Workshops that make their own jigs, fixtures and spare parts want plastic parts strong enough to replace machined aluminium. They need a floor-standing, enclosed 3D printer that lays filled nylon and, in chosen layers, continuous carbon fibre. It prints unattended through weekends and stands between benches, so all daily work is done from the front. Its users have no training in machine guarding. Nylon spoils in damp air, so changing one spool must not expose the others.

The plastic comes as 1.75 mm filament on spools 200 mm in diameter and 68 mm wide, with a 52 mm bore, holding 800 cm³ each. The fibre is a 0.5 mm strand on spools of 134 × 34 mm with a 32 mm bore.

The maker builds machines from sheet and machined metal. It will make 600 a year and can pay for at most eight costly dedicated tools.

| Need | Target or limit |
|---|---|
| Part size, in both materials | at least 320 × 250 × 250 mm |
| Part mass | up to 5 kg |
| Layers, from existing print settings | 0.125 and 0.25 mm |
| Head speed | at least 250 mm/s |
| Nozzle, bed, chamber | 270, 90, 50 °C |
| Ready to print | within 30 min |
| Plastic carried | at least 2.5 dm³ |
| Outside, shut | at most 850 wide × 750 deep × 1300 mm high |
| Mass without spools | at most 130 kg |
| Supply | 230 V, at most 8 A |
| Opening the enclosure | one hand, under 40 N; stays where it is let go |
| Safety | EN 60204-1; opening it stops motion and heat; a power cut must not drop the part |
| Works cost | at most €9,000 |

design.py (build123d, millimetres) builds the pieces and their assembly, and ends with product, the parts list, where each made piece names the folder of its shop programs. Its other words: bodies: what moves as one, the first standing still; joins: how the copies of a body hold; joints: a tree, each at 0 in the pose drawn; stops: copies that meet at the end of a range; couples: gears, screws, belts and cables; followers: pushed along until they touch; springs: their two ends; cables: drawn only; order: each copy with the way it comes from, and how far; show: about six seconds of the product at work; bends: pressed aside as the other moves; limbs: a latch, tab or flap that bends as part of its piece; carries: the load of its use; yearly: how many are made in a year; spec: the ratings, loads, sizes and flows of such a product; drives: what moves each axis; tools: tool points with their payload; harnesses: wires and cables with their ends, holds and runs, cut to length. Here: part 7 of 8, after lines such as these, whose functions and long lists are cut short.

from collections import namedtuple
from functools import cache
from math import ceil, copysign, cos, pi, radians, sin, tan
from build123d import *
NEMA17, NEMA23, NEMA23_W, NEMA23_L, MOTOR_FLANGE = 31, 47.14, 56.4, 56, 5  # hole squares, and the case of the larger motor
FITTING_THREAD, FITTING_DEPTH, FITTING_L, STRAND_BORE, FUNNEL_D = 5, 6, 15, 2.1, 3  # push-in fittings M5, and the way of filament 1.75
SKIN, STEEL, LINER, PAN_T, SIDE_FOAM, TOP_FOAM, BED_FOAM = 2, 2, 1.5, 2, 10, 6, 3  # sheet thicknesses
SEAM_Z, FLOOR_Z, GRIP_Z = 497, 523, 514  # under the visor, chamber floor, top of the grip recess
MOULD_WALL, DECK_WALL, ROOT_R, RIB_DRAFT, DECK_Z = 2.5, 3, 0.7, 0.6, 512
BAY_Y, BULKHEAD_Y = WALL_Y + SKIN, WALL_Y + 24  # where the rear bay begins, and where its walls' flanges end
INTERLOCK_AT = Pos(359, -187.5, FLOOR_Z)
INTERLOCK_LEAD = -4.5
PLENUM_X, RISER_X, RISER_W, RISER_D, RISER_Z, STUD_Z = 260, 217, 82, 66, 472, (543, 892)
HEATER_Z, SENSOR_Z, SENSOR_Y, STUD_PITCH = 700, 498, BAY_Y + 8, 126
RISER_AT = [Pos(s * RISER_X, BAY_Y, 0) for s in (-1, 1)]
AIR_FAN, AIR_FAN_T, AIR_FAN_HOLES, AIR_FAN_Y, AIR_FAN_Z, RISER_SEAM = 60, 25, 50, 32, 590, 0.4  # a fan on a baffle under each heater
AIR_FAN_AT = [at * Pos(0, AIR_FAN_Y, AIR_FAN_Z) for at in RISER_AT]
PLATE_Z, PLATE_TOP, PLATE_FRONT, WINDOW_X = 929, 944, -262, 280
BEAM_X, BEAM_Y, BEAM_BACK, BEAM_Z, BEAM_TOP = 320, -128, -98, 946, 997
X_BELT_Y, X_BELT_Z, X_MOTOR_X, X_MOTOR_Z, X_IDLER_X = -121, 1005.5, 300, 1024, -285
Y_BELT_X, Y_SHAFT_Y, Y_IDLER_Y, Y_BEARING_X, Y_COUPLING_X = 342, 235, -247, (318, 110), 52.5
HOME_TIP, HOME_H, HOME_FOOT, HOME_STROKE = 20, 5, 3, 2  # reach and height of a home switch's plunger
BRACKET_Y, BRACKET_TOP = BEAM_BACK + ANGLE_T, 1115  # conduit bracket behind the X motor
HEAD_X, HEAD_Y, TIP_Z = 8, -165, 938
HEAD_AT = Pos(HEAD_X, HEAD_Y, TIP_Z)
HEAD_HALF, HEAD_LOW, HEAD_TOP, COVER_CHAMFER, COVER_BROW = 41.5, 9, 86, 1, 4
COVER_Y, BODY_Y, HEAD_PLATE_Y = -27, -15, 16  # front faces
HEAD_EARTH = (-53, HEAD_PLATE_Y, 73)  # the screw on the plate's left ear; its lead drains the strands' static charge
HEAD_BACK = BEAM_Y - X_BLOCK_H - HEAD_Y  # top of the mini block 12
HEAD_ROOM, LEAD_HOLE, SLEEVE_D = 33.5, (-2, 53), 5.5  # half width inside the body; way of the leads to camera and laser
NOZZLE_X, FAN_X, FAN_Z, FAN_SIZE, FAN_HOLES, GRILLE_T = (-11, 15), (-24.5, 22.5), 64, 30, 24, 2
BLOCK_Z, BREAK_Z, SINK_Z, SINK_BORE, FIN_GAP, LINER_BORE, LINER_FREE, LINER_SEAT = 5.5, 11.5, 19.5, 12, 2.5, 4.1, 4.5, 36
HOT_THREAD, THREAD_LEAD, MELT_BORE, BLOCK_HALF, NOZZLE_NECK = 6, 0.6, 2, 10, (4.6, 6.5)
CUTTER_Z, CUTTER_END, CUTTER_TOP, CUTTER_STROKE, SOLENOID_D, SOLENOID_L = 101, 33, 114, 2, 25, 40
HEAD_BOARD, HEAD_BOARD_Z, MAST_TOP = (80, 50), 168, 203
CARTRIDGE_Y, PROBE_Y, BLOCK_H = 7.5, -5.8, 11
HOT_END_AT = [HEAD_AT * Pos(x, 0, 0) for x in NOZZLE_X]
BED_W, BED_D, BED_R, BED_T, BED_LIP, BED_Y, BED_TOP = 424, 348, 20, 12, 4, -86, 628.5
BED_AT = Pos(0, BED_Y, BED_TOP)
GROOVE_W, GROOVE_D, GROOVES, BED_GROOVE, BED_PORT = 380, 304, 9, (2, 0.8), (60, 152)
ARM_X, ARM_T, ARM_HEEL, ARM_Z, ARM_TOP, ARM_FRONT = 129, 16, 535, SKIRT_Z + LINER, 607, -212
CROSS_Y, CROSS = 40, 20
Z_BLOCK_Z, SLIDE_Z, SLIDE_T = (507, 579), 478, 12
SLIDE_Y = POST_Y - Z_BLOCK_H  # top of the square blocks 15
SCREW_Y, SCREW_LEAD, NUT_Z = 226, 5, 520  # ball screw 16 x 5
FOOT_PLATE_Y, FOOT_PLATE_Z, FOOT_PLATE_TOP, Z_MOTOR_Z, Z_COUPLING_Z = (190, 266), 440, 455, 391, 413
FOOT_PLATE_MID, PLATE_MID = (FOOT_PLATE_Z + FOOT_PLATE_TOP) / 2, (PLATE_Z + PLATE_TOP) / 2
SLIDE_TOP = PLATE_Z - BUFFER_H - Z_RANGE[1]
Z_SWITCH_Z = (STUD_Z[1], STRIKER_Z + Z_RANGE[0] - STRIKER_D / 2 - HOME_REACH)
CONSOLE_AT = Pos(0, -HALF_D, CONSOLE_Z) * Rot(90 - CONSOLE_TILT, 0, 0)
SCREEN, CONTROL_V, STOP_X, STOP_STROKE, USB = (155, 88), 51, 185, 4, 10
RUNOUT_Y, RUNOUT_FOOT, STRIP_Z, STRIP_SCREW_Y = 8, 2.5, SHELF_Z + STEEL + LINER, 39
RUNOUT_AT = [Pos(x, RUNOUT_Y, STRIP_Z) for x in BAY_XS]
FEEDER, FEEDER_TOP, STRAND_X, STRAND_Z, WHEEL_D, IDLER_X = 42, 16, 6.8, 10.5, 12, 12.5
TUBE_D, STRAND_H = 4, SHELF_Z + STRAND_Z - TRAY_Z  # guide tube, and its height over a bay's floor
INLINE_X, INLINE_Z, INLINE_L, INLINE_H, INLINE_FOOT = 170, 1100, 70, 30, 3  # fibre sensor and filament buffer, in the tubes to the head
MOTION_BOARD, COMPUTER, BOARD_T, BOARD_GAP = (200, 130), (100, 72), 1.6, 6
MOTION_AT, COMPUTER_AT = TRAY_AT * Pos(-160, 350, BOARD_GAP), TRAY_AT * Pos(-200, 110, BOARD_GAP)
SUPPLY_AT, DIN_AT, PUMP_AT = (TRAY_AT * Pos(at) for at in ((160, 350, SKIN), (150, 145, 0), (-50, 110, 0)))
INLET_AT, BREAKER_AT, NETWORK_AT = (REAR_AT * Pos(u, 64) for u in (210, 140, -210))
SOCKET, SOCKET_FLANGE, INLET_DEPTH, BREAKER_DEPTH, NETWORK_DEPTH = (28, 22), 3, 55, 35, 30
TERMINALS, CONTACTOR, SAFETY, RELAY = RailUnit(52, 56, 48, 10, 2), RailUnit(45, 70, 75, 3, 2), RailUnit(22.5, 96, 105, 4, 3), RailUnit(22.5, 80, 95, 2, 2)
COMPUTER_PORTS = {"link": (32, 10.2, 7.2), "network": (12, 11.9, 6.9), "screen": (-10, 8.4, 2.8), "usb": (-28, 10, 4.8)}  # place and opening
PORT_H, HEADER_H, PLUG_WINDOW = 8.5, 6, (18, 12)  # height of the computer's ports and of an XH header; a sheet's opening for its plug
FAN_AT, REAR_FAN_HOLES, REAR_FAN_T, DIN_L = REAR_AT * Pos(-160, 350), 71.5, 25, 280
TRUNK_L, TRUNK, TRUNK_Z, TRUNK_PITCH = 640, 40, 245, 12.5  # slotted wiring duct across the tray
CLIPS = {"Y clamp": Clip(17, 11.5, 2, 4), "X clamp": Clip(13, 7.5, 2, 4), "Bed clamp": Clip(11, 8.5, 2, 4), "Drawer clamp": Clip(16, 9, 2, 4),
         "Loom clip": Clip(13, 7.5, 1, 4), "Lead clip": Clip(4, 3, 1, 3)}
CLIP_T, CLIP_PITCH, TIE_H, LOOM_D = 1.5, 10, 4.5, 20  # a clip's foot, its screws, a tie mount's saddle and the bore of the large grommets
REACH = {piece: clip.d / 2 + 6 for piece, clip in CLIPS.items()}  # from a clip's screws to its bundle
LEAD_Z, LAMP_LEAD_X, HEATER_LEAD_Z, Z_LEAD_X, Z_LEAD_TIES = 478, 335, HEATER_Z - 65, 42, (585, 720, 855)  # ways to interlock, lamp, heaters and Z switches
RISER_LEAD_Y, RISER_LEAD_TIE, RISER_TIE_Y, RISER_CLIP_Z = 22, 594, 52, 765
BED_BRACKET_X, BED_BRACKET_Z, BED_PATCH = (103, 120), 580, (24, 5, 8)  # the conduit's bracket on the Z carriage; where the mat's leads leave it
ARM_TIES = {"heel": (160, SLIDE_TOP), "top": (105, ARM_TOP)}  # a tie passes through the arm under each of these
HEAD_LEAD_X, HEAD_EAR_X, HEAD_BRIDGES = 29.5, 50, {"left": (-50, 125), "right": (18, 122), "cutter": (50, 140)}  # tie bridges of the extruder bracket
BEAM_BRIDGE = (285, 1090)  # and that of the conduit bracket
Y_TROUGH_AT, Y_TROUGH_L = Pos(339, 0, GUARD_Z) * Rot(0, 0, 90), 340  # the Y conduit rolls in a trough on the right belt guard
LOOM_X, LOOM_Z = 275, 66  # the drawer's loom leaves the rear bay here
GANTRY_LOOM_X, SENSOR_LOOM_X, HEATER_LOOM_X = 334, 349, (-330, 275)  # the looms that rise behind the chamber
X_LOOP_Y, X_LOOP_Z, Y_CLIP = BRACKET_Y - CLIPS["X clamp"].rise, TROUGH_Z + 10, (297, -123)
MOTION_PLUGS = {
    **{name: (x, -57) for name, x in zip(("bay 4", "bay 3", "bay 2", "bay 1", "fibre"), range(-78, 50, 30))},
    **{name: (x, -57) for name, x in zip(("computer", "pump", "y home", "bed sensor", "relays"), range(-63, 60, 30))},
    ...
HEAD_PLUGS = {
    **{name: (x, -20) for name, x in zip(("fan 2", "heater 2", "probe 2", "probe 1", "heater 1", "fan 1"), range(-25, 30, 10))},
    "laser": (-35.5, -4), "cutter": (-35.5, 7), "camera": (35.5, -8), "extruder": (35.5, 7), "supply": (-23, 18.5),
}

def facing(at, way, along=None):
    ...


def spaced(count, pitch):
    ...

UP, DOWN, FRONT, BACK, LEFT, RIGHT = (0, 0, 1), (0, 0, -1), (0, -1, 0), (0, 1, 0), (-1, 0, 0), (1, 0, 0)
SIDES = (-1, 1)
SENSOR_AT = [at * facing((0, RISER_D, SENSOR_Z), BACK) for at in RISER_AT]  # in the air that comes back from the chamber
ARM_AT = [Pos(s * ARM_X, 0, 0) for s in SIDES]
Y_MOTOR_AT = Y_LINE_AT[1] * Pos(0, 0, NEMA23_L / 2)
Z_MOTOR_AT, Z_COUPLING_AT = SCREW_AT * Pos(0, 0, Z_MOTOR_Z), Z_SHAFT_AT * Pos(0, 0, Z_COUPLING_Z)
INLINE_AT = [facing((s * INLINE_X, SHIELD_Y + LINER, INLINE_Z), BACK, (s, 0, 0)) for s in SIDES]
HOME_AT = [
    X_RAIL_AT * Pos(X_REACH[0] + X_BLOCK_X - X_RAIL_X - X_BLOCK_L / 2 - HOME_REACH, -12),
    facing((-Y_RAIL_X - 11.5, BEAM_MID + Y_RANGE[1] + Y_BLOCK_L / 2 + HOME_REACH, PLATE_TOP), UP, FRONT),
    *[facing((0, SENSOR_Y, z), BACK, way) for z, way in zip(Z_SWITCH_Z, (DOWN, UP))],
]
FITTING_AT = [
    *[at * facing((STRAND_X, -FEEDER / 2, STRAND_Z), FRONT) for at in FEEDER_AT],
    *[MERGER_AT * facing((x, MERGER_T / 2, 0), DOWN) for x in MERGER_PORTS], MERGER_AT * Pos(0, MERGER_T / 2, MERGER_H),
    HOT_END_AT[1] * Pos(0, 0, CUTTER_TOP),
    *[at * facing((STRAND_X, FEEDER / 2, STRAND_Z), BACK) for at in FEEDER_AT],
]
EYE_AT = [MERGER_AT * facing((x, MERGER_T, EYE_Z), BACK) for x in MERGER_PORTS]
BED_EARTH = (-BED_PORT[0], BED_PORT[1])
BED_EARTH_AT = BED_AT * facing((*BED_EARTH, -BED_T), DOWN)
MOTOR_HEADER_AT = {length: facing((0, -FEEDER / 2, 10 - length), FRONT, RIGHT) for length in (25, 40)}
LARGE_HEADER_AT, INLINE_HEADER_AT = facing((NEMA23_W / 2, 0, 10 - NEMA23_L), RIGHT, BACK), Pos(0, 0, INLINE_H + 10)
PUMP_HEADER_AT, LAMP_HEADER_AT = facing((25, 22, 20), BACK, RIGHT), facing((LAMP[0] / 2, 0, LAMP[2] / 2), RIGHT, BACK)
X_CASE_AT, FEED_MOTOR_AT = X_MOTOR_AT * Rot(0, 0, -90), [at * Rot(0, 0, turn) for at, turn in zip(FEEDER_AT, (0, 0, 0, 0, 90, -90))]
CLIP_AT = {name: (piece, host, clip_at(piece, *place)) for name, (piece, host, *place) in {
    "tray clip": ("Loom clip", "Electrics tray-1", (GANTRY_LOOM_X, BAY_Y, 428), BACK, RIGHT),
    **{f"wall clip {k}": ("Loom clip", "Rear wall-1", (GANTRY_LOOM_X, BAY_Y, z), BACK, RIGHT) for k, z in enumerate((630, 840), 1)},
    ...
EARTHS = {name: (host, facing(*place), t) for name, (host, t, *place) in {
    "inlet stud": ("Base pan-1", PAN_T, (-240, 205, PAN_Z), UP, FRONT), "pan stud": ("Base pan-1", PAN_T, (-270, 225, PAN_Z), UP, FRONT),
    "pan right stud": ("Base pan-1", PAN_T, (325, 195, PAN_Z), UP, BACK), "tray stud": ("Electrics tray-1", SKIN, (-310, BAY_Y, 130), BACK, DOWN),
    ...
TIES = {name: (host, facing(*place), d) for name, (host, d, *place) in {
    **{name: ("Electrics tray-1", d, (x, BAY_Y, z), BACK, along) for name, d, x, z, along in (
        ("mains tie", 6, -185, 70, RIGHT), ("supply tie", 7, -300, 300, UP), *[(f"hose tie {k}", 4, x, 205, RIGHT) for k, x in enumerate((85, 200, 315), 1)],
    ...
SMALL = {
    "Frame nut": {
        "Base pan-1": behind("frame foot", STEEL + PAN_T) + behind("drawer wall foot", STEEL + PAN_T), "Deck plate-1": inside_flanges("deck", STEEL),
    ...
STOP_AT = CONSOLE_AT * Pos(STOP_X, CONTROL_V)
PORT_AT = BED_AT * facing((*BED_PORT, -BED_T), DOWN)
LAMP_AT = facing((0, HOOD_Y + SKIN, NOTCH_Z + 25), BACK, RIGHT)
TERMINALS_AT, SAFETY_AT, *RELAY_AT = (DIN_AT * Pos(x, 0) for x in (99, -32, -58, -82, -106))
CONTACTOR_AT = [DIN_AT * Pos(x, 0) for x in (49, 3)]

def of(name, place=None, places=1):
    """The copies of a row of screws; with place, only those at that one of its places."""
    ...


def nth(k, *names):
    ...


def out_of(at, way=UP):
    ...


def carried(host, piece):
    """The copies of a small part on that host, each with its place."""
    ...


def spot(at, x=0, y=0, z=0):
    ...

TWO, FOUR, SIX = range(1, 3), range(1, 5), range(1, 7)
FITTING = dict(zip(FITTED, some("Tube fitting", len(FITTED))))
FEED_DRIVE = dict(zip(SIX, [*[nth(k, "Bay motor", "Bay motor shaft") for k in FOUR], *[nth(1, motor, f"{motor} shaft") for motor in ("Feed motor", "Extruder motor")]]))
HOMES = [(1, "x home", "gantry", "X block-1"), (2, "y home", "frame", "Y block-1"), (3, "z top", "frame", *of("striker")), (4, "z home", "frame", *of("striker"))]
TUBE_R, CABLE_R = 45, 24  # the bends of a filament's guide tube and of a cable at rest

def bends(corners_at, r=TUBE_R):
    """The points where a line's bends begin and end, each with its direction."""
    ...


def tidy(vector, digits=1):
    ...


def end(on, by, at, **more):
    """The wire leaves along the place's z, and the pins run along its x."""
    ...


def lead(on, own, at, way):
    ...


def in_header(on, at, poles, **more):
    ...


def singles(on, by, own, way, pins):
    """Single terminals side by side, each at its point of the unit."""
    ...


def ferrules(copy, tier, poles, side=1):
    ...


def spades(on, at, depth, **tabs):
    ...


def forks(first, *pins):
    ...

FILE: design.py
def inline(name, by, at, way, feeder, unit, body="frame"):
    """A plug pair between two harnesses; way points toward the unit."""
    return {f"{name} {half}": {"by": by, "at": list(at), "out": [s * v for v in way], "body": body, "mates": f"{harness_name}.{name} {other}"}
            for s, half, other, harness_name in ((-1, "socket", "plug", unit), (1, "plug", "socket", feeder))}


def over(tie):
    """The middle of the bundle on a tie mount."""
    _, at, d = TIES[tie]
    return spot(at, z=TIE_H + d / 2 + 0.2)


RAIL_UNITS = {"Terminal row-1": (TERMINALS, TERMINALS_AT), "Safety relay-1": (SAFETY, SAFETY_AT),
              **{f"Contactor-{k}": (CONTACTOR, at) for k, at in enumerate(CONTACTOR_AT, 1)}, **{f"Heater relay-{k}": (RELAY, at) for k, at in enumerate(RELAY_AT, 1)}}
# The boards' connectors, from J1 on
BOARD_PLUGS = {
    "Motion board-1": ("supply", "safety", "head", "computer", "x motor", "y motor", "z motor", "fibre", "bay 4", "bay 3", "bay 2", "bay 1", "pump", "lamp", "z brake",
                       "fan", "air fans", "x home", "y home", "z home", "z top", "guard", "fibre sensor", *[f"filament {k}" for k in FOUR], "run-out", "buffer",
                       "vacuum", "bed sensor", "sensor 1", "sensor 2", "relays"),
    "Head board-1": ("head supply", "extruder", "cutter", "fan 2", "heater 2", "heater 1", "fan 1", "probe 2", "probe 1", "laser", "camera"),
}
THREE = range(1, 4)
ENDS = {
    **{name: {"board": on, "ref": f"J{k}", "keyed": "marked with its connector's number, and cut to reach it"}
       for on, names in BOARD_PLUGS.items() for k, name in enumerate(names, 1)},
    **{name: {"on": copy, "by": "ring M4", "at": spot(at, z=0.5), "out": out_of(at, RIGHT), "row": out_of(at)} for host in SMALL["Earth stud"]
       for copy, (name, at) in zip(carried(host, "Earth stud"), [(name, at) for name, (owner, at, _) in EARTHS.items() if owner == host])},
    "bed earth": {"on": of("bed earth")[0], "by": "ring M4", "at": spot(BED_EARTH_AT, z=0.5), "out": BACK, "row": DOWN},
    "head earth": {"on": of("head earth")[0], "by": "ring M3", "at": spot(HEAD_AT, *HEAD_EARTH), "out": UP, "row": FRONT},
    "inlet": spades("Mains inlet-1", INLET_AT, INLET_DEPTH, N=0, L=1), "inlet earth": spades("Mains inlet-1", INLET_AT, INLET_DEPTH, PE=2),
    "switch in": spades("Main switch-1", BREAKER_AT, BREAKER_DEPTH, N=2, L=3), "switch out": spades("Main switch-1", BREAKER_AT, BREAKER_DEPTH, N=0, L=1),
    "supply mains": forks(0, "L", "N", "PE"), "supply output": forks(4, "1", "2", "3", "4"),
    # The terminals, from the left: PE, N, L, switched L twice, switched N, PE, switched N, PE, PE. Each clamp takes one wire
    **{f"row {name}": ferrules("Terminal row-1", *clamps) for name, *clamps in (
        ("in", 0, {"N": 1, "L": 2}, -1), ("tray", 0, {"PE": 0}, -1), ("frame", 1, {"PE": 0}, -1), ("pan", 1, {"PE": 6}, -1),
        ("supply", 0, {"PE": 0, "N": 1, "L": 2}), ("wall", 1, {"PE": 0}), ("out", 1, {"N": 1, "L": 2}), ("switched", 1, {"L": 4, "N": 5}),
        ("relay 1", 0, {"L": 4}), ("relay 2", 0, {"L": 3}), ("relay 3", 1, {"L": 3}),
        ("bed", 0, {"N": 7, "PE": 8}), ("heater 1", 0, {"N": 5, "PE": 6}), ("heater 2", 1, {"N": 7, "PE": 8}))},

    **{f"contactor {k} {name}": ferrules(f"Contactor-{k}", *clamps) for k in TWO for name, *clamps in (
        ("mains", 1, {"L": 0, "N": 1}), ("drives", 1, {"5": 2}), ("poles", 1, {"2": 0, "4": 1, "6": 2}, -1),
        ("top", 0, {"21": 1, "A1": 2}), ("foot", 0, {"22": 1, "A2": 2}, -1))},
    **{f"relay {k} {name}": ferrules(f"Heater relay-{k}", *clamps) for k in THREE
       for name, *clamps in (("in", 0, {"L": 0}), ("out", 0, {"L": 1}), ("control", 1, {"A1": 0, "A2": 1}))},
    **{f"safety {name}": ferrules("Safety relay-1", tier, {pin: k for k, pin in enumerate(pins.split())}, side) for name, tier, pins, side in (
        ("control", 2, "A1 A2 Y32 13", 1), ("stop", 1, "S11 S12 S21 S22", 1), ("visor", 0, "S31 S32 S41 S42", 1), ("foot", 0, "14 Y1 Y2", -1))},
    **{f"{name} port": end("Computer-1", by, COMPUTER_AT * facing((COMPUTER_PORTS[name][0], COMPUTER[1] / 2, PORT_H), BACK, RIGHT))
       for name, by in (("link", "Micro-Fit 2x3"), ("network", "RJ45"), ("screen", "USB-C"), ("usb", "JST PH 4"))},
    "network socket": end("Network socket-1", "RJ45", NETWORK_AT * facing((0, 0, -NETWORK_DEPTH), DOWN, RIGHT)),
    "touch screen": end("Touch screen-1", "USB-C", CONSOLE_AT * facing((0, CONTROL_V, -MOULD_WALL - 7), DOWN, RIGHT)),
    "usb socket": lead("USB port-1", CONSOLE_AT, (-STOP_X, CONTROL_V, -15), DOWN),
    "stop contacts": singles("Stop contacts-1", "ferrule", STOP_AT, FRONT, {pin: (u, -20, -38) for pin, u in zip(("11", "12", "21", "22"), spaced(4, 6))}),
    "X motor": in_header("X motor-1", X_CASE_AT * MOTOR_HEADER_AT[40], 4),
    "Y motor": in_header("Y motor-1", Y_MOTOR_AT * LARGE_HEADER_AT, 4), "Z motor": in_header("Z motor-1", Z_MOTOR_AT * LARGE_HEADER_AT, 4),
    **{f"feed motor {k}": in_header(FEED_DRIVE[k][0], at * MOTOR_HEADER_AT[25 if k == 5 else 40], 4) for k, at in enumerate(FEED_MOTOR_AT, 1)},
    "brake": lead("Z motor-1", Z_MOTOR_AT, (28, 0, -NEMA23_L - 20), RIGHT),
    "pump motor": lead("Vacuum pump-1", PUMP_AT, (-48, 10, 26), LEFT), "pump valve": in_header("Vacuum pump-1", PUMP_AT * PUMP_HEADER_AT, 4),
    "pump filter": end("Vacuum pump-1", "fitting", PUMP_AT * facing((27, 40, 50), BACK)), "bed port": end("Vacuum fitting-1", "fitting", PORT_AT * Pos(0, 0, FITTING_L)),
    **{f"{name} {k}": end(FITTING[first + k], "fitting", FITTING_AT[first + k - 1] * Pos(0, 0, FITTING_L)) for k in FOUR for name, first in (("outlet", 0), ("merger", 6))},
    "strand sensor": in_header("Fibre sensor-1", INLINE_AT[0] * INLINE_HEADER_AT, 3), "buffer sensor": in_header("Filament buffer-1", INLINE_AT[1] * INLINE_HEADER_AT, 3),
    "lamp bar": in_header("Chamber lamp-1", LAMP_AT * LAMP_HEADER_AT, 2, after="@hood"),
    "interlock": lead("Interlock switch-1", INTERLOCK_AT, (INTERLOCK_LEAD, 0, 0), DOWN),
    **{f"{name} switch": lead(f"Home switch-{k}", HOME_AT[k - 1], (-8, 0, HOME_FOOT / 2), LEFT) for k, name, _, _ in HOMES},
    **{f"feeler {k}": lead(f"Filament sensor-{k}", at, (0, 0, 18), UP) for k, at in enumerate(EYE_AT, 1)},
    **{f"barrier {k}": lead(f"Run-out sensor-{k}", at, (15, 0, RUNOUT_FOOT / 2), RIGHT) for k, at in enumerate(RUNOUT_AT, 1)},
    **{f"{name} {k}": lead(f"{piece}-{k}", *place) for k, s in enumerate(SIDES, 1) for name, piece, *place in (
        ("air heater", "Chamber heater", RISER_AT[k - 1], (15 * s, RISER_D - 6, HEATER_Z - 45), DOWN),
        ("air fan", "Chamber fan", AIR_FAN_AT[k - 1], (-28.5 * s, -14, AIR_FAN_T), UP), ("air sensor", "Chamber sensor", SENSOR_AT[k - 1], (0, 0, 10), UP),
        ("cartridge", "Heater cartridge", HOT_END_AT[k - 1], (s * BLOCK_HALF, CARTRIDGE_Y, BLOCK_Z + BLOCK_H / 2), (s, 0, 0)),
        ("nozzle sensor", "Nozzle sensor", HOT_END_AT[k - 1], (7.5 * s - 2.5, PROBE_Y, BLOCK_Z + BLOCK_H / 2), (s, 0, 0)),
        ("head fan", "Head fan", HEAD_AT, (28 * s, BODY_Y, FAN_Z), BACK))},
    **{name: lead(copy, HEAD_AT, (s * HEAD_HALF, *LEAD_HOLE), (-s, 0, 0)) for s, name, copy in zip(SIDES, ("optics 1", "optics 2"), nth(1, "Camera", "Laser micrometer"))},
    "solenoid": lead("Solenoid-1", HEAD_AT, (CUTTER_END + 30, 0, CUTTER_Z + SOLENOID_D / 2), UP),
    **{f"mat {k}": lead("Bed heater-1", BED_AT, (6 * s, BED_D / 2 - 9 + BED_PATCH[1] / 2, -BED_T - BED_PATCH[2]), DOWN) for k, s in enumerate(SIDES, 1)},
    **inline("bed heater", "Mini-Fit 2", (-45, *over("bed tie 1")[1:]), RIGHT, "Heater loom", "Bed leads", "bed"),
    **inline("thermistor", "JST SM 2", (35, *over("bed tie 2")[1:]), LEFT, "Vacuum loom", "Bed leads", "bed"),
    **inline("x home", "JST SM 2", (BEAM_BRIDGE[0], BRACKET_Y + 8, 1045), DOWN, "Gantry loom", "X home lead", "gantry"),
    **{name: half for k, s in enumerate(SIDES, 1) for unit, by, x, feeder in (
        ("air fan", "JST SM 2", -RISER_W / 2 - 6, "Chamber loom"), ("air heater", "Mini-Fit 3", RISER_W / 2 + 8, "Heater loom"))
       for name, half in inline(f"{unit} {k}", by, (s * (RISER_X + x), BAY_Y + RISER_LEAD_Y, 550), UP, feeder, f"Riser leads {k}").items()},
    **inline("rear fan", "JST SM 2", (215, *over("rear fan tie")[1:]), RIGHT, "Chamber loom", "Rear fan lead"),
    "rear fan": lead("Rear fan-1", FAN_AT, (-40, 30, -6), LEFT),
    "fan splice": {"by": "splice", "at": spot(MOTION_AT, *MOTION_PLUGS["air fans"], 32), "along": BACK},
    "run-out splice": {"by": "splice", "at": [255, RUNOUT_Y + 8, 225], "along": RIGHT, "body": "drawer"},
}
# These leads pass bushes and slots with their bare contacts, which are then pushed into their housings
for name in ("pump", "camera", "laser", *[name for k in TWO for name in (f"heater {k}", f"probe {k}", f"fan {k}", f"air fan {k} plug", f"air heater {k} plug")]):
    ENDS[name]["fitted_in_place"] = True

# ---- Holds: clips, clamps, ties, and the places where looms branch
MAINS_LANE, HEATER_LANE, DRIVE_LANE, SIGNAL_LANE = (BAY_Y + depth for depth in (11, 18, 25, 32))  # the duct's layers, from its floor up
JUMPER_Z, PLUG_TOP = 80, 11.5  # the loops under the rail units; where wires leave a plug, over its board
HOLDS = {
    **{name: {"by": copy, "at": spot(at, REACH[piece], 0, CLIPS[piece].rise), "along": out_of(at, BACK)}
       for name, (piece, host, at) in CLIP_AT.items() for copy, place in carried(host, piece).items() if place is at},
    **{name: {"tie": copy, "at": over(name), "along": out_of(at, RIGHT)}
       for name, (host, at, _) in TIES.items() for copy, place in carried(host, "Tie mount").items() if place is at},
    **{f"arm {name} tie {k}": {"tie": f"Bed arm-{k}", "at": spot(at, 0, y, z + 3.3), "along": BACK} for k, at in enumerate(ARM_AT, 1) for name, (y, z) in ARM_TIES.items()},
    **{f"{name} bridge": {"tie": "Extruder bracket-1", "at": spot(HEAD_AT, x, STRAND_Z + 2.2, z), "along": UP} for name, (x, z) in HEAD_BRIDGES.items()},
    "beam bridge": {"tie": "Conduit bracket-1", "at": [BEAM_BRIDGE[0], BRACKET_Y + STEEL + 2, BEAM_BRIDGE[1]], "along": UP},
    **{name: {"at": list(at), "along": along} for name, at, along in (
        ("left heaters", (-290, HEATER_LANE, 240), RIGHT), ("right heater", (-10, HEATER_LANE, 258), RIGHT), ("drives fork", (-115, DRIVE_LANE, 245), RIGHT),
        *[(f"control fork {k}", (x, SIGNAL_LANE, 250), RIGHT) for k, x in enumerate((-100, -75, -50, -25))],
        ("gantry fork", (262, 216, 407), RIGHT), ("y fork", (*over("gantry tie")[:2], 968), UP), ("feeler fork", (335, 222, 713), RIGHT), ("sensor fork", (280, 200, 345), RIGHT),
        ("coil fork", (*ENDS["contactor 2 foot"]["at"][:2], JUMPER_Z), RIGHT),
        ("chamber fork", (100, 262, 433), BACK), ("computer fork", (LOOM_X, SIGNAL_LANE, 160), UP), ("tube fork", (LOOM_X, BAY_Y + 5, LOOM_Z), BACK),
        *[(f"drawer fork {k}", (x, SIGNAL_LANE, 243), RIGHT) for k, x in enumerate((125, 166, 192, 228, 252))])},
    "tray fork": {"at": [270, 100, 205], "along": BACK, "body": "drawer"},
}
HOLDS["hood tie"]["after"] = "@hood"


# ---- Runs and what they carry
def free(*way, **more):
    """A run that finds its own shape: ends and holds by name, each with the free length to the next, and the points that it is led by."""
    via = []
    for item, after in zip(way, (*way[1:], 0)):
        via += [item, 0] if isinstance(item, str) and not isinstance(after, int) else [item if isinstance(item, (str, int)) else tidy(item)]
    return {"via": via, **more}


def run(*way, **more):
    """A run that is bent by hand along its points, which give its length."""
    return free(*way, dressed=True, **more)


def ducted(*way, **more):
    return run(*way, **more, **{"in": "Wiring duct-1"})


def led(*way, r=CABLE_R, **more):
    """A cable or tube, which springs back: each stretch is as long as its way in bends round the corners, unless it has a length of its own."""
    via, stretch = [way[0]], []
    for item in way[1:]:
        if not isinstance(item, str):
            stretch.append(item)
            continue
        given = [n for n in stretch if isinstance(n, int)]
        last, length, points = Vector(*place_of(via[-1])), 0, []
        for (a, before), (b, after) in bends([last, *stretch[len(given):], place_of(item)], r):
            half, chord = radians(before.get_angle(after)) / 2, (b - a).length
            length += (a - last).length + chord * half / sin(half)
            points.append((a + b) / 2 + (before - after).normalized() * (chord / 2 * tan(half / 2)))
            last = b
        via += [*(given or [ceil(length + (Vector(*place_of(item)) - last).length)]), *points, item]
        stretch = []
    return free(*via, **more)


def place_of(name):
    return spot(MOTION_AT, *MOTION_PLUGS[name], PLUG_TOP) if name in MOTION_PLUGS else (ENDS | HOLDS)[name]["at"]


def off_board(name, y=202):
    """The point over a plug of the motion board at which its wires turn."""
    x, _, z = place_of(name)
    return x, y, z


def slot(x, side, y, z):
    """From outside the duct, through the slot next to x in its top (1) or bottom (-1), to a lane."""
    x = TRUNK_PITCH * round(x / TRUNK_PITCH)
    return [(x, y, TRUNK_Z + side * (TRUNK / 2 + 8)), (x, y, z)]


def to_duct(name, y, z, x=None):
    """An end and its way into a lane of the duct: from the motion board above it, or from a unit below."""
    at = place_of(name)
    if name in MOTION_PLUGS:
        rise = off_board(name, max(y, 202))
        return [name, rise, *([(x, *rise[1:])] if x else []), *slot(x or at[0], 1, y, z)]
    return [name, *([(*at[:2], TRUNK_Z - 38)] if at[1] > BAY_Y + TRUNK else []), *slot(x or at[0], -1, y, z)]


def from_duct(*way):
    return to_duct(*way)[::-1]


def by_duct(a, b, y, z, lay=ducted):
    return lay(*to_duct(a, y, z), *from_duct(b, y, z))


def jumper(a, b, z):
    """From one rail unit to the next, in a loop as far as z."""
    return run(a, *[(*place_of(name)[:2], z) for name in (a, b)], b)


def on_head(*points):
    return [spot(HEAD_AT, *at) for at in points]


def head_plug(name, y=40):
    """A plug of the head board, after the point at which its wires turn."""
    u, v = HEAD_PLUGS[name]
    return *on_head((-u, y, HEAD_BOARD_Z + v)), name


def on_riser(k, *points):
    """Points by their distance outward from a riser's middle, from the wall, and their height."""
    return [spot(RISER_AT[k - 1], SIDES[k - 1] * x, y, z) for x, y, z in points]


def to_bed(k, lay, **more):
    """Up a riser's side, over into the hanging conduit, and on the arm through the wall."""
    hang, (x, y, _) = REACH["Bed clamp"], place_of(f"bed clamp {k}")
    return [
        lay(*[f"riser {name} tie {k}" for name in ("low", "middle", "high")],
            *on_riser(k, (50, 35, 815), (52, y - BAY_Y + 2, 820), (hang, y - BAY_Y, 820)), f"riser clamp {k}", **more),
        free(f"riser clamp {k}", 390, f"bed clamp {k}", cover="conduit 7.5"),
        lay(f"bed clamp {k}", (x, y, SLIDE_TOP + 22), (x, SLIDE_Y - SLIDE_T, SLIDE_TOP + 3.3), f"arm heel tie {k}", **more),
    ]


def net(*words):
    return "_".join(words).upper().replace(" ", "_")


def cores(nets, colours, amps, first=range(1, 9), second=None):
    """Net, pin at each end, colour and current of each conductor."""
    return [[name, str(a), str(b), colour, amps] for name, colour, a, b in zip(nets, colours.split(), first, second or first)]


def wires(a, b, size, conductors):
    return [[name, f"{a}.{first}", f"{b}.{second}", f"{size} {colour}", amps] for name, first, second, colour, amps in conductors]


def cable(a, b, kind, conductors):
    return {"kind": kind[0], "d": kind[1], "from": a, "to": b, **({"cores": conductors} if isinstance(conductors, list) else {"amps": conductors})}


def mains(a, b, amps, size="1.5 mm2", **nets):
    """Wires between like pins L, N and PE."""
    colours = {"L": "brown", "N": "blue", "PE": "green-yellow"}
    return [[name, f"{a}.{pin}", f"{b}.{pin}", f"{size} {colours[pin]}", 0 if pin == "PE" else amps] for pin, name in nets.items()]


def earth(a, b, size="1.5 mm2"):
    return ["PE", *[f"{name}.{'PE' if 'pins' in ENDS[name] else 1}" for name in (a, b)], f"{size} green-yellow"]


def phases(name, amps=1.7):
    return cores([net(name, phase) for phase in ("b2", "b1", "a1", "a2")], "blue red black green", amps)


def sensor(name, rail=None):
    return cores([rail or net("+24V", name), net(name, "in"), "GND"], "brown black blue", 0.05)


def contact(name):
    return sensor(name)[:2]


def load(name, amps, rail=None):
    return cores([rail or net("+24V", name), net(name, "out")], "red black", amps)


def thermometer(name):
    return cores([net(name), "GND"], "white grey", 0.01)


def air_heater(k, pins=THREE):
    return cores((f"L_HEATER_{k}", "N_SWITCHED", "PE"), "brown blue green-yellow", 1.1, pins, THREE)


def channels(name, first, second):
    return cores([net(name, way) for way in ("1 out", "1 back", "2 out", "2 back")], "brown white blue black", 0.03, first.split(), second.split())


def harness(name, after, runs, single_wires=(), cables=()):
    names = {item for way in runs for item in way["via"] if isinstance(item, str)}
    ends, holds = ({key: value for key, value in table.items() if key in names} for table in (ENDS, HOLDS))
    return {"name": name, "after": after, "ends": ends, "holds": holds, "runs": runs, "wires": list(single_wires), "cables": list(cables)}


# Cables and tubes, with their diameters; what flexes is of chain grade
MOTOR_CABLE, PAIR_CABLE, SAFETY_CABLE = ("4x0.25 chain cable", 4.7), ("2x0.14 chain cable", 3), ("4x0.14 chain cable", 3.3)
DATA_PAIR, SCREEN_CABLE, USB_CABLE = ("2x0.14 screened twisted pair chain cable", 3.4), ("high-flex USB cable", 4.5), ("high-flex USB cable", 3.5)
VACUUM_HOSE, GUIDE_TUBE = ("PU hose 4x2.5", 4), ("PTFE hose 4x2", TUBE_D)
HEATER_WIRE, CONTROL_WIRE = "1 mm2 silicone", "AWG22"
LOOM_HIGH = place_of("drawer clamp")[2]
PANEL_DONE, WALL_DONE, BED_DONE, HEAD_DONE = (of(name)[-1] for name in ("inlet", "rear wall", "bed loom bracket", "extruder bracket"))


def head_lead(k, unit, plug, size, conductors, *inside):
    """From a unit in the head, through the plate's window and up to the head board."""
    bridge, below, above = (("left bridge", [(-HEAD_LEAD_X, HEAD_BACK + 3, 92), (-HEAD_EAR_X, 14, 94)], [(-HEAD_EAR_X, 13, 146), (-45, 38, 146)]),
                            ("right bridge", [(HEAD_LEAD_X, HEAD_BACK + 3, 95), (18, 13.5, 108)], [(18, 13, 136), (18, 38, 136)]))[k - 1]
    way = run(unit, *on_head(*inside, (*below[0][:2], 60)), f"lead clip {k}", *on_head(*below), bridge, *on_head(*above), *head_plug(plug, 38), cover="twisted")
    return harness(f"{unit.capitalize()} lead", HEAD_DONE, [way], wires(plug, unit, f"{size} PTFE", conductors))


def data_pairs(a, b, can, usb):
    return [cable(a, b, DATA_PAIR, cores(nets, "white green", 0.05, pins)) for nets, pins in ((("CAN_H", "CAN_L"), can), (("USB_N", "USB_P"), usb))]


HARNESSES = [
    harness("Mains panel", PANEL_DONE, [
        run("inlet", (-203, 207, 64), (-147, 207, 64), "switch in"),
        run("switch out", (-133, 180, 66), "mains tie", (-264.6, 182, 70), "row in"),
        run("row supply", *slot(-275, -1, MAINS_LANE, 275), (-293, 192, 292), (-293, 192, 321.5), "supply mains"),
        by_duct("row out", "contactor 1 mains", DRIVE_LANE, 235, run), by_duct("contactor 2 mains", "row switched", DRIVE_LANE, 255),
        jumper("contactor 1 poles", "contactor 2 poles", JUMPER_Z),
        *[by_duct(f"row relay {k}", f"relay {k} in", MAINS_LANE, 227 + 4 * k) for k in THREE],
    ], [
        *mains("inlet", "switch in", 6, L="L_INLET", N="N_INLET"), *mains("switch out", "row in", 6, L="L", N="N"),
        *mains("row supply", "supply mains", 1.8, L="L", N="N", PE="PE"), *mains("row out", "contactor 1 mains", 4.4, L="L", N="N"),
        *wires("contactor 1 poles", "contactor 2 poles", "1.5 mm2", cores(("L_LINK", "N_LINK"), "brown blue", 4.4, (2, 4)) + cores(["+24V_LINK"], "red", 8, [6])),
        *mains("contactor 2 mains", "row switched", 4.4, L="L_SWITCHED", N="N_SWITCHED"),
        *[wire for k, amps in zip(THREE, (2.2, 1.1, 1.1)) for wire in mains(f"row relay {k}", f"relay {k} in", amps, L="L_SWITCHED")],
    ]),
    harness("Earth bonds", PANEL_DONE, [
        run("inlet earth", (-217, 200, 58.5), (-217, 182, 40), (-240, 182, 37), "inlet stud"), run("pan stud", (-270, 198, 37), (-241, 198, 85), "row pan"),
        run("row tray", (-272.4, 184.6, 95), (-310, 175, 95), "tray stud"), run("row frame", (-272.4, 198.6, 88), (-359, 225, 88), "frame stud 1"),
        run("pan right stud", (325, 214, 37), (325, 214, 70), (359, 225, 88), "frame stud 2"),
    ], [earth(*pair) for pair in (("inlet earth", "inlet stud"), ("pan stud", "row pan"), ("row tray", "tray stud"), ("row frame", "frame stud 1"),
                                  ("pan right stud", "frame stud 2"))]),
    harness("Supply 24 V", PANEL_DONE, [
        run("supply output", (-300, 192, 364), "supply tie"),
        ducted("supply tie", *slot(-300, 1, MAINS_LANE, 249), *slot(37.5, 1, MAINS_LANE, 249)[::-1], (40, 210, 330), (40, 210, 368), off_board("supply", 210), "supply"),
        ducted("safety", off_board("safety", 208), (48, 208, 320), *slot(50, 1, DRIVE_LANE, 245), "drives fork"),
        *[run("drives fork", *from_duct(f"contactor {k} drives", DRIVE_LANE, 245)) for k in TWO],
    ], [
        *wires("supply output", "supply", "AWG16", cores(("GND", "GND", "+24V_IN", "+24V_IN"), "black black red red", 7.3)),
        ["+24V_DRIVES", "safety.1", "contactor 1 drives.5", "AWG16 red", 8], ["+24V_MOTOR", "safety.2", "contactor 2 drives.5", "AWG16 orange", 8],
    ]),
    harness("Safety and relays", PANEL_DONE, [
        ducted(*to_duct("relays", SIGNAL_LANE, 250), "control fork 3"), ducted(*to_duct("guard", SIGNAL_LANE, 256), "control fork 3"),
        *[way for k in THREE for way in (
            run(f"control fork {k}", *from_duct(f"relay {k} control", SIGNAL_LANE, 250)), ducted(f"control fork {k}", f"control fork {k - 1}"))],
        *[run("control fork 0", *from_duct(name, SIGNAL_LANE, 250)) for name in ("safety control", "contactor 2 top")],
        jumper("contactor 2 top", "contactor 1 top", 200), run("contactor 2 foot", "coil fork"),
        *[run(name, (*place_of(name)[:2], JUMPER_Z), "coil fork") for name in ("safety foot", "contactor 1 foot")],
    ], [
        *wires("guard", "safety control", CONTROL_WIRE, cores(("+24V_GUARD", "GUARD_IN", "GND"), "red white black", 0.1, second=("A1", "Y32", "A2"))),
        # Where a wire goes on from a screw clamp, the two share a twin ferrule
        *[[name, a, b, f"{CONTROL_WIRE} {colour}", 0.3] for name, colour, *pins in (
            ("+24V_RELAYS", "red", "relays.1", *[f"relay {k} control.A1" for k in (3, 2, 1)], "safety control.13"),
            ("COILS", "orange", "safety foot.14", "contactor 2 foot.A2", "contactor 1 foot.A2"),
            ("CONTACTOR_OUT", "violet", "relays.2", "contactor 2 top.A1", "contactor 1 top.A1"),
            ("MIRROR_OUT", "white", "safety foot.Y1", "contactor 2 foot.22"), ("MIRROR_LINK", "white", "contactor 2 top.21", "contactor 1 top.21"),
            ("MIRROR_BACK", "grey", "contactor 1 foot.22", "safety foot.Y2")) for a, b in zip(pins, pins[1:])],
        *[[f"RELAY_{k}_OUT", f"relays.{k + 2}", f"relay {k} control.A2", f"{CONTROL_WIRE} grey", 0.02] for k in THREE],
    ]),
    harness("Pump lead", PANEL_DONE, [
        run(*to_duct("pump", DRIVE_LANE, 245), *slot(112.5, -1, DRIVE_LANE, 245)[::-1], (112.5, 198, 120), "pump motor", cover="twisted"),
    ], wires("pump", "pump motor", "AWG24", load("pump", 0.42))),
    harness("Valve and vacuum sensor", PANEL_DONE, [run(*to_duct("vacuum", HEATER_LANE, 238, 55), *from_duct("pump valve", HEATER_LANE, 238))],
            wires("vacuum", "pump valve", "AWG24", cores(("+24V_VACUUM", "VENT_OUT", "VACUUM_IN", "GND"), "red violet white black", 0.1))),
    harness("Computer", PANEL_DONE, [
        led("computer", 205, off_board("computer", 228), (180, 228, 222), (168, 188, 190), "link port", cover="braid"),
        led("network port", 205, (188, 186.5, 195), (188, 232, 195), (210, 218, 110), (210, 218, 64), "network socket"),
    ], wires("computer", "link port", "AWG22", cores(("+24V_COMPUTER", "GND"), "red black", 0.7, (1, 4))),
        [*data_pairs("computer", "link port", (2, 5), (6, 3)), cable("network port", "network socket", ("Cat6 slim patch cable", 4), 0)]),
    harness("Z motor", PANEL_DONE, [
        *[run(name, off_board(name, 205), (place_of(name)[0], *over("z motor tie 1")[1:]), "z motor tie 1", cover="twisted") for name in ("z motor", "z brake")],
        run("z motor tie 1", "z motor tie 2"), run("z motor tie 2", (52, 205, 433), (52, SCREW_Y, 400), (52, SCREW_Y, 345), "Z motor", cover="twisted"),
        run("z motor tie 2", (56, 205, 433), (56, SCREW_Y, 400), (56, SCREW_Y, 315), "brake", cover="twisted"),
    ], wires("z motor", "Z motor", "AWG22", phases("z motor")) + wires("z brake", "brake", "AWG24", load("z brake", 0.21))),
    harness("Z switches", WALL_DONE, [
        run("z top", off_board("z top", 197), (Z_LEAD_X, 197, 400), (Z_LEAD_X, 178, 408), "z tie 1", cover="twisted"),
        run("z home", off_board("z home", 199), (88, 199, 398), (Z_LEAD_X, 199, 396), (Z_LEAD_X, 178, 404), "z tie 1", cover="twisted"),
        run("z tie 1", "z tie 2"), run("z tie 2", (Z_LEAD_X, 179, 510), (0, SENSOR_Y + 1.5, 510), "z home switch", cover="twisted"),
        run("z tie 2", *[(Z_LEAD_X, SENSOR_Y + 2, Z_SWITCH_Z[1] + z) for z in spaced(2, 28)], "z tie 3", "z tie 4", "z tie 5",
            *[(x, SENSOR_Y + 2, Z_SWITCH_Z[0] + z) for x, z in ((Z_LEAD_X, -14), (Z_LEAD_X, 20), (0, 20))], "z top switch", cover="twisted"),
    ], [wire for name in ("z home", "z top") for wire in wires(name, f"{name} switch", "AWG26", contact(name))]),
    *[harness(f"Riser leads {k}", WALL_DONE, [
        run(f"air fan {k}", *on_riser(k, (-28.5, RISER_LEAD_Y, HEATER_LEAD_Z), (-52, RISER_LEAD_Y, HEATER_LEAD_Z)), f"fan lead tie {k}", f"air fan {k} plug",
            cover="twisted"),
        run(f"air heater {k}", *on_riser(k, (15, RISER_D - 6, HEATER_LEAD_Z), *[(x, RISER_LEAD_Y, HEATER_LEAD_Z) for x in (15, 62)], (62, RISER_LEAD_Y, 615)),
            f"riser heater tie {k}", f"air heater {k} plug", cover="grey sleeve"),
    ], wires(f"air fan {k} plug", f"air fan {k}", "AWG26", load("air fans", 0.21)) + wires(f"air heater {k} plug", f"air heater {k}", HEATER_WIRE, air_heater(k))) for k in TWO],
    harness("Chamber loom", WALL_DONE, [
        run("air fans", "fan splice", (67, 224, 387), (92, 212, 425), (100, 214, 433), "chamber tie"),
        *[run(f"sensor {k}", off_board(f"sensor {k}", 212), (100, 214, 433), "chamber tie", cover="twisted") for k in TWO], run("chamber tie", "chamber fork"),
        run("chamber fork", (100, 274, 433), (80, 272, FOOT_PLATE_MID), "foot tie 0", "foot tie 1"),
        run("chamber fork", (100, 274, 433), (120, 272, FOOT_PLATE_MID), "foot tie 2"),
        *[way for k in TWO for way in (
            run(f"foot tie {k}", *on_riser(k, (0, 100, FOOT_PLATE_MID), (0, 100, SENSOR_Z)), f"air sensor {k}", cover="twisted"),
            run(f"foot tie {k}", *on_riser(k, (-47, 100, FOOT_PLATE_MID), *[(-47, y, FOOT_PLATE_TOP + 6) for y in (100, RISER_LEAD_Y)]), f"fan feed tie {k}",
                f"air fan {k} socket", cover="twisted"))],
        run("fan", off_board("fan", 245), (140, *over("rear fan tie")[1:]), "rear fan tie", "rear fan socket", cover="twisted"),
    ], [
        *wires("air fans", "fan splice", "AWG24", load("air fans", 0.42)), *wires("fan", "rear fan socket", "AWG26", load("fan", 0.13)),
        *[wire for k in TWO for wire in wires("fan splice", f"air fan {k} socket", "AWG26", load("air fans", 0.21))
          + wires(f"sensor {k}", f"air sensor {k}", "AWG26 PTFE", thermometer(f"sensor {k}"))],
    ]),
    harness("Sensor loom", WALL_DONE, [
        *[run(name, off_board(name, 200), (266, 200, 345), "sensor fork") for name in ("buffer", "fibre sensor", *[f"filament {k}" for k in FOUR])],
        run("lamp", off_board("lamp", 205), (200, 205, 390), (266, 205, 390), (266, 202, 345), "sensor fork", cover="twisted"),
        run(*to_duct("y home", DRIVE_LANE, 260), *slot(262.5, 1, DRIVE_LANE, 260)[::-1], (266, 198, 345), "sensor fork", cover="twisted"),
        run("sensor fork", "sensor tie 1", (SENSOR_LOOM_X, *over("sensor tie 1")[1:]), "sensor tie 2", "sensor tie 3", "sensor tie 4", cover="braid"),
        run("sensor tie 4", (SENSOR_LOOM_X, 180, 685), (SENSOR_LOOM_X, 222, 713), "feeler fork", cover="braid"),
        *[run("feeler fork", spot(at, z=34), f"feeler {k}") for k, at in enumerate(EYE_AT, 1)],
        run("sensor tie 4", "sensor tie 5", (SENSOR_LOOM_X, 179, 908), (266, 185, 908), (266, 214.7, 912), "sensor tie 6", (266, 214.7, 960), (266, 184, 995),
            "sensor tie 7", cover="braid"),
        run("sensor tie 7", (266, 184, 1050), "shield tie 1", "shield tie 2", "shield tie 3", (-290, 184, 1050), "shield tie 4", (-290, 184, 965),
            spot(HOME_AT[1], -24, 0, 6), "y home switch"),
        *[run(tie, (at.position.X + 10, 184, 1050), (at.position.X, 238, 1060), (at.position.X, 238, INLINE_Z), name, cover="twisted")
          for tie, at, name in zip(("shield tie 3", "shield tie 1"), INLINE_AT, ("strand sensor", "buffer sensor"))],
        run("sensor tie 7", (266, 184, 1040), (290, 184, 1070), "lamp tie 1", (290, 184, 1148), (LAMP_LEAD_X, 195, over("lamp tie 2")[2]), "lamp tie 2", "lamp tie 3",
            "lamp tie 4", "lamp tie 5", (LAMP_LEAD_X, -285, 1155), (300, -297, 1145), (262, -297, 1140), "hood tie", spot(LAMP_AT, 262, 0, 5), "lamp bar", cover="sleeve"),
    ], [
        *[wire for k in FOUR for wire in wires(f"filament {k}", f"feeler {k}", "AWG26", sensor(f"filament {k}"))],
        *wires("buffer", "buffer sensor", "AWG26", sensor("buffer")), *wires("fibre sensor", "strand sensor", "AWG26", sensor("fibre sensor")),
        *wires("y home", "y home switch", "AWG26", contact("y home")), *wires("lamp", "lamp bar", "AWG26", load("lamp", 0.33)),
    ]),
    harness("Fibre motor", of("column")[-1], [
        ducted(*to_duct("fibre", DRIVE_LANE, 259), (-TRUNK_L / 2 - 8, DRIVE_LANE, 259), (*over("fibre tie 1")[:2], 275), "fibre tie 1", cover="sleeve"),
        run("fibre tie 1", "fibre tie 2", "fibre tie 3", "fibre tie 4", (-SENSOR_LOOM_X, 180, 845), (-325, 200, 880), (-302, 200, 880),
            (-302, 117, 880), "feed motor 5", cover="sleeve"),
    ], wires("fibre", "feed motor 5", "AWG24", phases("fibre", 1))),

    harness("Interlock", of("interlock")[-1], [
        ducted(*to_duct("safety visor", DRIVE_LANE, 253, -125), *[(300, DRIVE_LANE, z) for z in (253, 300)], (300, 140, 300), "interlock tie 1"),
        led("interlock tie 1", (*over("interlock tie 1")[:2], LEAD_Z), "interlock tie 2", "interlock tie 3", "interlock tie 4",
            *[spot(INTERLOCK_AT, x, 0, LEAD_Z - FLOOR_Z) for x in (-56, INTERLOCK_LEAD)], "interlock", r=15),
    ], cables=[cable("safety visor", "interlock", SAFETY_CABLE, channels("visor", "S31 S32 S41 S42", "1 2 3 4"))]),
    harness("Bed leads", BED_DONE, [
        run(f"mat {k}", *[(6 * s, y, ARM_TOP - CROSS / 2) for y in (place_of(f"mat {k}")[1], place_of(name)[1])], name)
        for k, s, name in zip(TWO, SIDES, ("bed heater plug", "thermistor plug"))
    ], [*wires("bed heater plug", "mat 1", HEATER_WIRE, cores(("L_BED", "N_SWITCHED"), "brown blue", 2.2)),
        *wires("thermistor plug", "mat 2", "AWG26 PTFE", thermometer("bed sensor"))]),
    harness("Heater loom", BED_DONE, [
        *[ducted(*to_duct(name, HEATER_LANE, z), "left heaters") for name, z in (("relay 1 out", 245), ("relay 2 out", 249))],
        *[run(*to_duct(name, HEATER_LANE, z), "left heaters") for name, z in (("row bed", 240), ("row heater 1", 235), ("row wall", 235))],
        *[ducted(*to_duct(name, HEATER_LANE, 258), "right heater") for name in ("relay 3 out", "row heater 2")],
        run("left heaters", (HEATER_LOOM_X[0], HEATER_LANE, 240), "heater tie 1", cover="grey sleeve"),
        ducted("right heater", *slot(HEATER_LOOM_X[1], 1, MAINS_LANE, 254)[::-1], "heater tie 2", cover="grey sleeve"),
        *[run(f"heater tie {k}", f"wall tie {k}", *[(*place_of(name)[:2], z) for name, z in ((f"wall tie {k}", 503), (f"air heater {k} socket", 522))],
              f"air heater {k} socket", cover="grey sleeve") for k in TWO],
        run("wall tie 1", "wall stud"), run("wall tie 1", "riser low tie 1", cover="grey sleeve"), *to_bed(1, run, cover="sleeve"),
        run("arm heel tie 1", (-ARM_X, 146, SLIDE_TOP + 3.8), (-ARM_X, 121, ARM_TOP + 3.8), "arm top tie 1", cover="sleeve"),
        run("arm top tie 1", (-ARM_X, 80, ARM_TOP + 3), (-98, 76, 603), (-98, *over("bed tie 1")[1:]), "bed tie 1", "bed heater socket"),
        run("arm top tie 1", (-ARM_X, 84, ARM_TOP + 5), (BED_EARTH[0], 92, ARM_TOP + 7), "bed earth"),
    ], [
        ["L_BED", "relay 1 out.L", "bed heater socket.1", f"{HEATER_WIRE} brown", 2.2], ["N_SWITCHED", "row bed.N", "bed heater socket.2", f"{HEATER_WIRE} blue", 2.2],
        earth("row bed", "bed earth", HEATER_WIRE), earth("row wall", "wall stud"),
        *[wire for k in TWO for source, conductors in ((f"relay {k + 1} out", slice(1)), (f"row heater {k}", slice(1, 3)))
          for wire in wires(source, f"air heater {k} socket", HEATER_WIRE, air_heater(k, ("L", "N", "PE"))[conductors])],
    ]),
    harness("Vacuum loom", BED_DONE, [
        led("pump filter", (23, 222, 205), (50, 178.7, 205), "hose tie 1", "hose tie 2", "hose tie 3", (342, 178.7, 205), (354, 232, 235), "vacuum tie 1"),
        ducted(*to_duct("bed sensor", SIGNAL_LANE, 231), (335, SIGNAL_LANE, 231), (354, 232, 275), "vacuum tie 1", cover="twisted"),
        led("vacuum tie 1", (354, 232, 345), (300, 231, 415), "vacuum tie 2", (300, 231, 475), (266, 228, 535), "riser low tie 2"), *to_bed(2, led),
        led("arm heel tie 2", (ARM_X, 139, SLIDE_TOP + 7), (BED_PORT[0] + 8, 130, 592), spot(PORT_AT, z=38), "bed port", r=18),
        run("arm heel tie 2", (ARM_X + 2, 146, SLIDE_TOP + 3), (ARM_X, 121, ARM_TOP + 3), "arm top tie 2", (ARM_X, 80, ARM_TOP + 3), (98, 76, 605),
            (98, *over("bed tie 2")[1:]), "bed tie 2", "thermistor socket", cover="twisted"),
    ], wires("bed sensor", "thermistor socket", "AWG26 silicone", thermometer("bed sensor")), [cable("pump filter", "bed port", VACUUM_HOSE, 0)]),
    # Each unit in the head comes with its own lead, and is changed with it; those of a side share a clip and a tie
    *[own for k, s in enumerate(SIDES, 1) for own in (
        head_lead(k, f"cartridge {k}", f"heater {k}", "AWG22", load(f"heater {k}", 2.1, "+24V_HEAD"), (30.5 * s, CARTRIDGE_Y, 11), (30.5 * s, 5, 58)),
        head_lead(k, f"nozzle sensor {k}", f"probe {k}", "AWG26", thermometer(f"probe {k}"), (30 * s, PROBE_Y, 11), (28 * s, PROBE_Y, 35), (26.5 * s, 2, 60)),
        head_lead(k, f"head fan {k}", f"fan {k}", "AWG26", load(f"fan {k}", 0.09, "+24V_LOGIC")))],
    head_lead(1, "optics 1", "camera", "AWG28", cores(("+5V", "USB_N", "USB_P", "GND"), "red white green black", 0.2), (-28.5, *LEAD_HOLE), (-28, 6, 60)),
    head_lead(2, "optics 2", "laser", "AWG26", sensor("laser", "+24V_LOGIC"), (28.5, *LEAD_HOLE), (28, 6, 60)),
    harness("Head drives", HEAD_DONE, [
        run("solenoid", *on_head((63, 0, 121), (63, 15, 123), (HEAD_EAR_X, 15, 127)), "cutter bridge", *on_head((HEAD_EAR_X, 13, 175), (46, 38, 175)),
            *head_plug("cutter", 38), cover="twisted"),
        run("feed motor 6", *on_head((-58, 40.5, 118), (-58, 40.5, 175)), *head_plug("extruder"), cover="twisted"),
    ], [
        *wires("cutter", "solenoid", "AWG22 PTFE", load("cutter", 0.3, "+24V_HEAD")),  # 2.9 A in pulses
        *wires("extruder", "feed motor 6", "AWG24", phases("extruder")),
    ]),
    harness("Head earth strap", HEAD_DONE, [run("ear stud", *on_head((-HEAD_EAR_X - 1, 5.5, 114)), "head earth")], [earth("ear stud", "head earth", "0.5 mm2 flex")]),
    harness("X home lead", HEAD_DONE, [
        run("x home plug", (BEAM_BRIDGE[0], -86, 1016), (205, -95, 1016), "x home tie 1", "x home tie 2", (0, -96, 1016), "x home tie 3", "x home tie 4",
            (-205, -95, 1016), (8 - WINDOW_X, -92, 1016), "x home tie 5", (8 - WINDOW_X, -92, 955),
            *[(-WINDOW_X - 2.5, y, 955) for y in (-92, BEAM_Y - 3)], spot(HOME_AT[0], -16, 0, 2), "x home switch", cover="twisted"),
    ], wires("x home plug", "x home switch", "AWG26", contact("x home"))),
    harness("Gantry loom", HEAD_DONE, [
        led("head", 140, off_board("head", 224), (240, 224, 407), "gantry fork", cover="braid"),
        *[led(name, length, off_board(name, 216), "gantry fork") for name, length in (("y motor", 73), ("x home", 57), ("x motor", 42))],
        led("gantry fork", (295, 212, 400), (GANTRY_LOOM_X, 179.5, 385), "tray clip"), run("head feed stud", (GANTRY_LOOM_X, 175, 368), "tray clip"),
        led("tray clip", "wall clip 1", "wall clip 2", (GANTRY_LOOM_X, 179.5, 872), (272, 255, 898), "gantry tie", "y fork", cover="braid"),
        led("y fork", (272, 255, 996), (235, 276, 996), (205, 276, 951), "y motor tie 1", "y motor tie 2",
            165, (-18, 276, 951), (-18, 276, 1040), (-18, Y_SHAFT_Y, 1040), "Y motor"),
        led("y fork", *[(x, 255, place_of("guard clamp")[2]) for x in (272, place_of("guard clamp")[0])], "guard clamp", cover="braid"),
        free("guard clamp", 620, spot(Y_TROUGH_AT, z=14.5), "beam y clamp", cover="conduit 12"),
        led("beam y clamp", 130, (Y_CLIP[0], -68, 1126.5), (X_MOTOR_X, -68, 1054), "X motor"),
        free("beam y clamp", 62, (Y_CLIP[0] - 5, -92, 1120), "beam bridge", 34, "x home socket"),
        led("beam y clamp", (Y_CLIP[0], -85, 1127), (250, -85, 1127), (272, X_LOOP_Y, 1070), (272, X_LOOP_Y, X_LOOP_Z), "beam x clamp", cover="braid"),
        free("beam x clamp", 695, *[(x, X_LOOP_Y, z) for x, z in ((-125, 1031), (-200, 1086), (-135, 1140))], "head clamp", cover="conduit 9"),
        free("head clamp", 50, "head supply"), run("head clamp", *on_head((24, X_LOOP_Y - HEAD_Y, 198), (24, 32, 199)), "mast stud"),
    ], [
        ["+24V_HEAD", "head.1", "head supply.1", "0.75 mm2 flex red", 5], ["+24V_LOGIC", "head.4", "head supply.4", "AWG22 flex orange", 0.4],
        *wires("head", "head supply", "0.5 mm2 flex", cores(("GND", "GND"), "black black", 2.7, (5, 8))), earth("head feed stud", "mast stud", "0.5 mm2 flex"),
    ], [
        *data_pairs("head", "head supply", (2, 6), (7, 3)), cable("x home", "x home socket", PAIR_CABLE, contact("x home")),
        cable("x motor", "X motor", MOTOR_CABLE, phases("x motor")), cable("y motor", "Y motor", MOTOR_CABLE, phases("y motor")),
    ]),
    harness("Drawer loom", "@drawer", [
        ducted(*to_duct("safety stop", SIGNAL_LANE, 241), "drawer fork 0"),
        run("run-out", off_board("run-out", 208), (90, 208, 300), *slot(87.5, 1, SIGNAL_LANE, 243), "drawer fork 0"),
        *[way for k in FOUR for way in (
            run(*to_duct(f"bay {k}", SIGNAL_LANE, 243), f"drawer fork {k}", cover="twisted"), ducted(f"drawer fork {k - 1}", f"drawer fork {k}"))],
        led("drawer fork 4", (LOOM_X, SIGNAL_LANE, 243), "computer fork", r=16), run("drawer feed stud", (305, 178, 188), (LOOM_X + 3, SIGNAL_LANE, 188), "computer fork"),
        *[led(name, length, (*place_of(name)[:2], z), (LOOM_X - 3, SIGNAL_LANE, z), "computer fork") for name, length, z in (("screen port", 114, 197), ("usb port", 98, 187))],
        led("computer fork", (LOOM_X, SIGNAL_LANE, LOOM_Z), "tube fork", cover="ties"),
        *[led(f"merger {k}", (x, y, 640), (x, SCREW_Y - 4, 540), (x, SCREW_Y - 4, 260), *[(LOOM_X, SCREW_Y, z) for z in (LOOM_Z + 70, LOOM_Z)], "tube fork", r=TUBE_R)
          for k in FOUR for x, y, _ in [place_of(f"merger {k}")]],
        led("tube fork", (LOOM_X, 130, LOOM_Z), "loom tie", "trough clamp", cover="braid"),
        free("trough clamp", 410, (255, -190, 110), (250, -100, 156), "drawer clamp", cover="braid"),  # its bight leans away from the wall
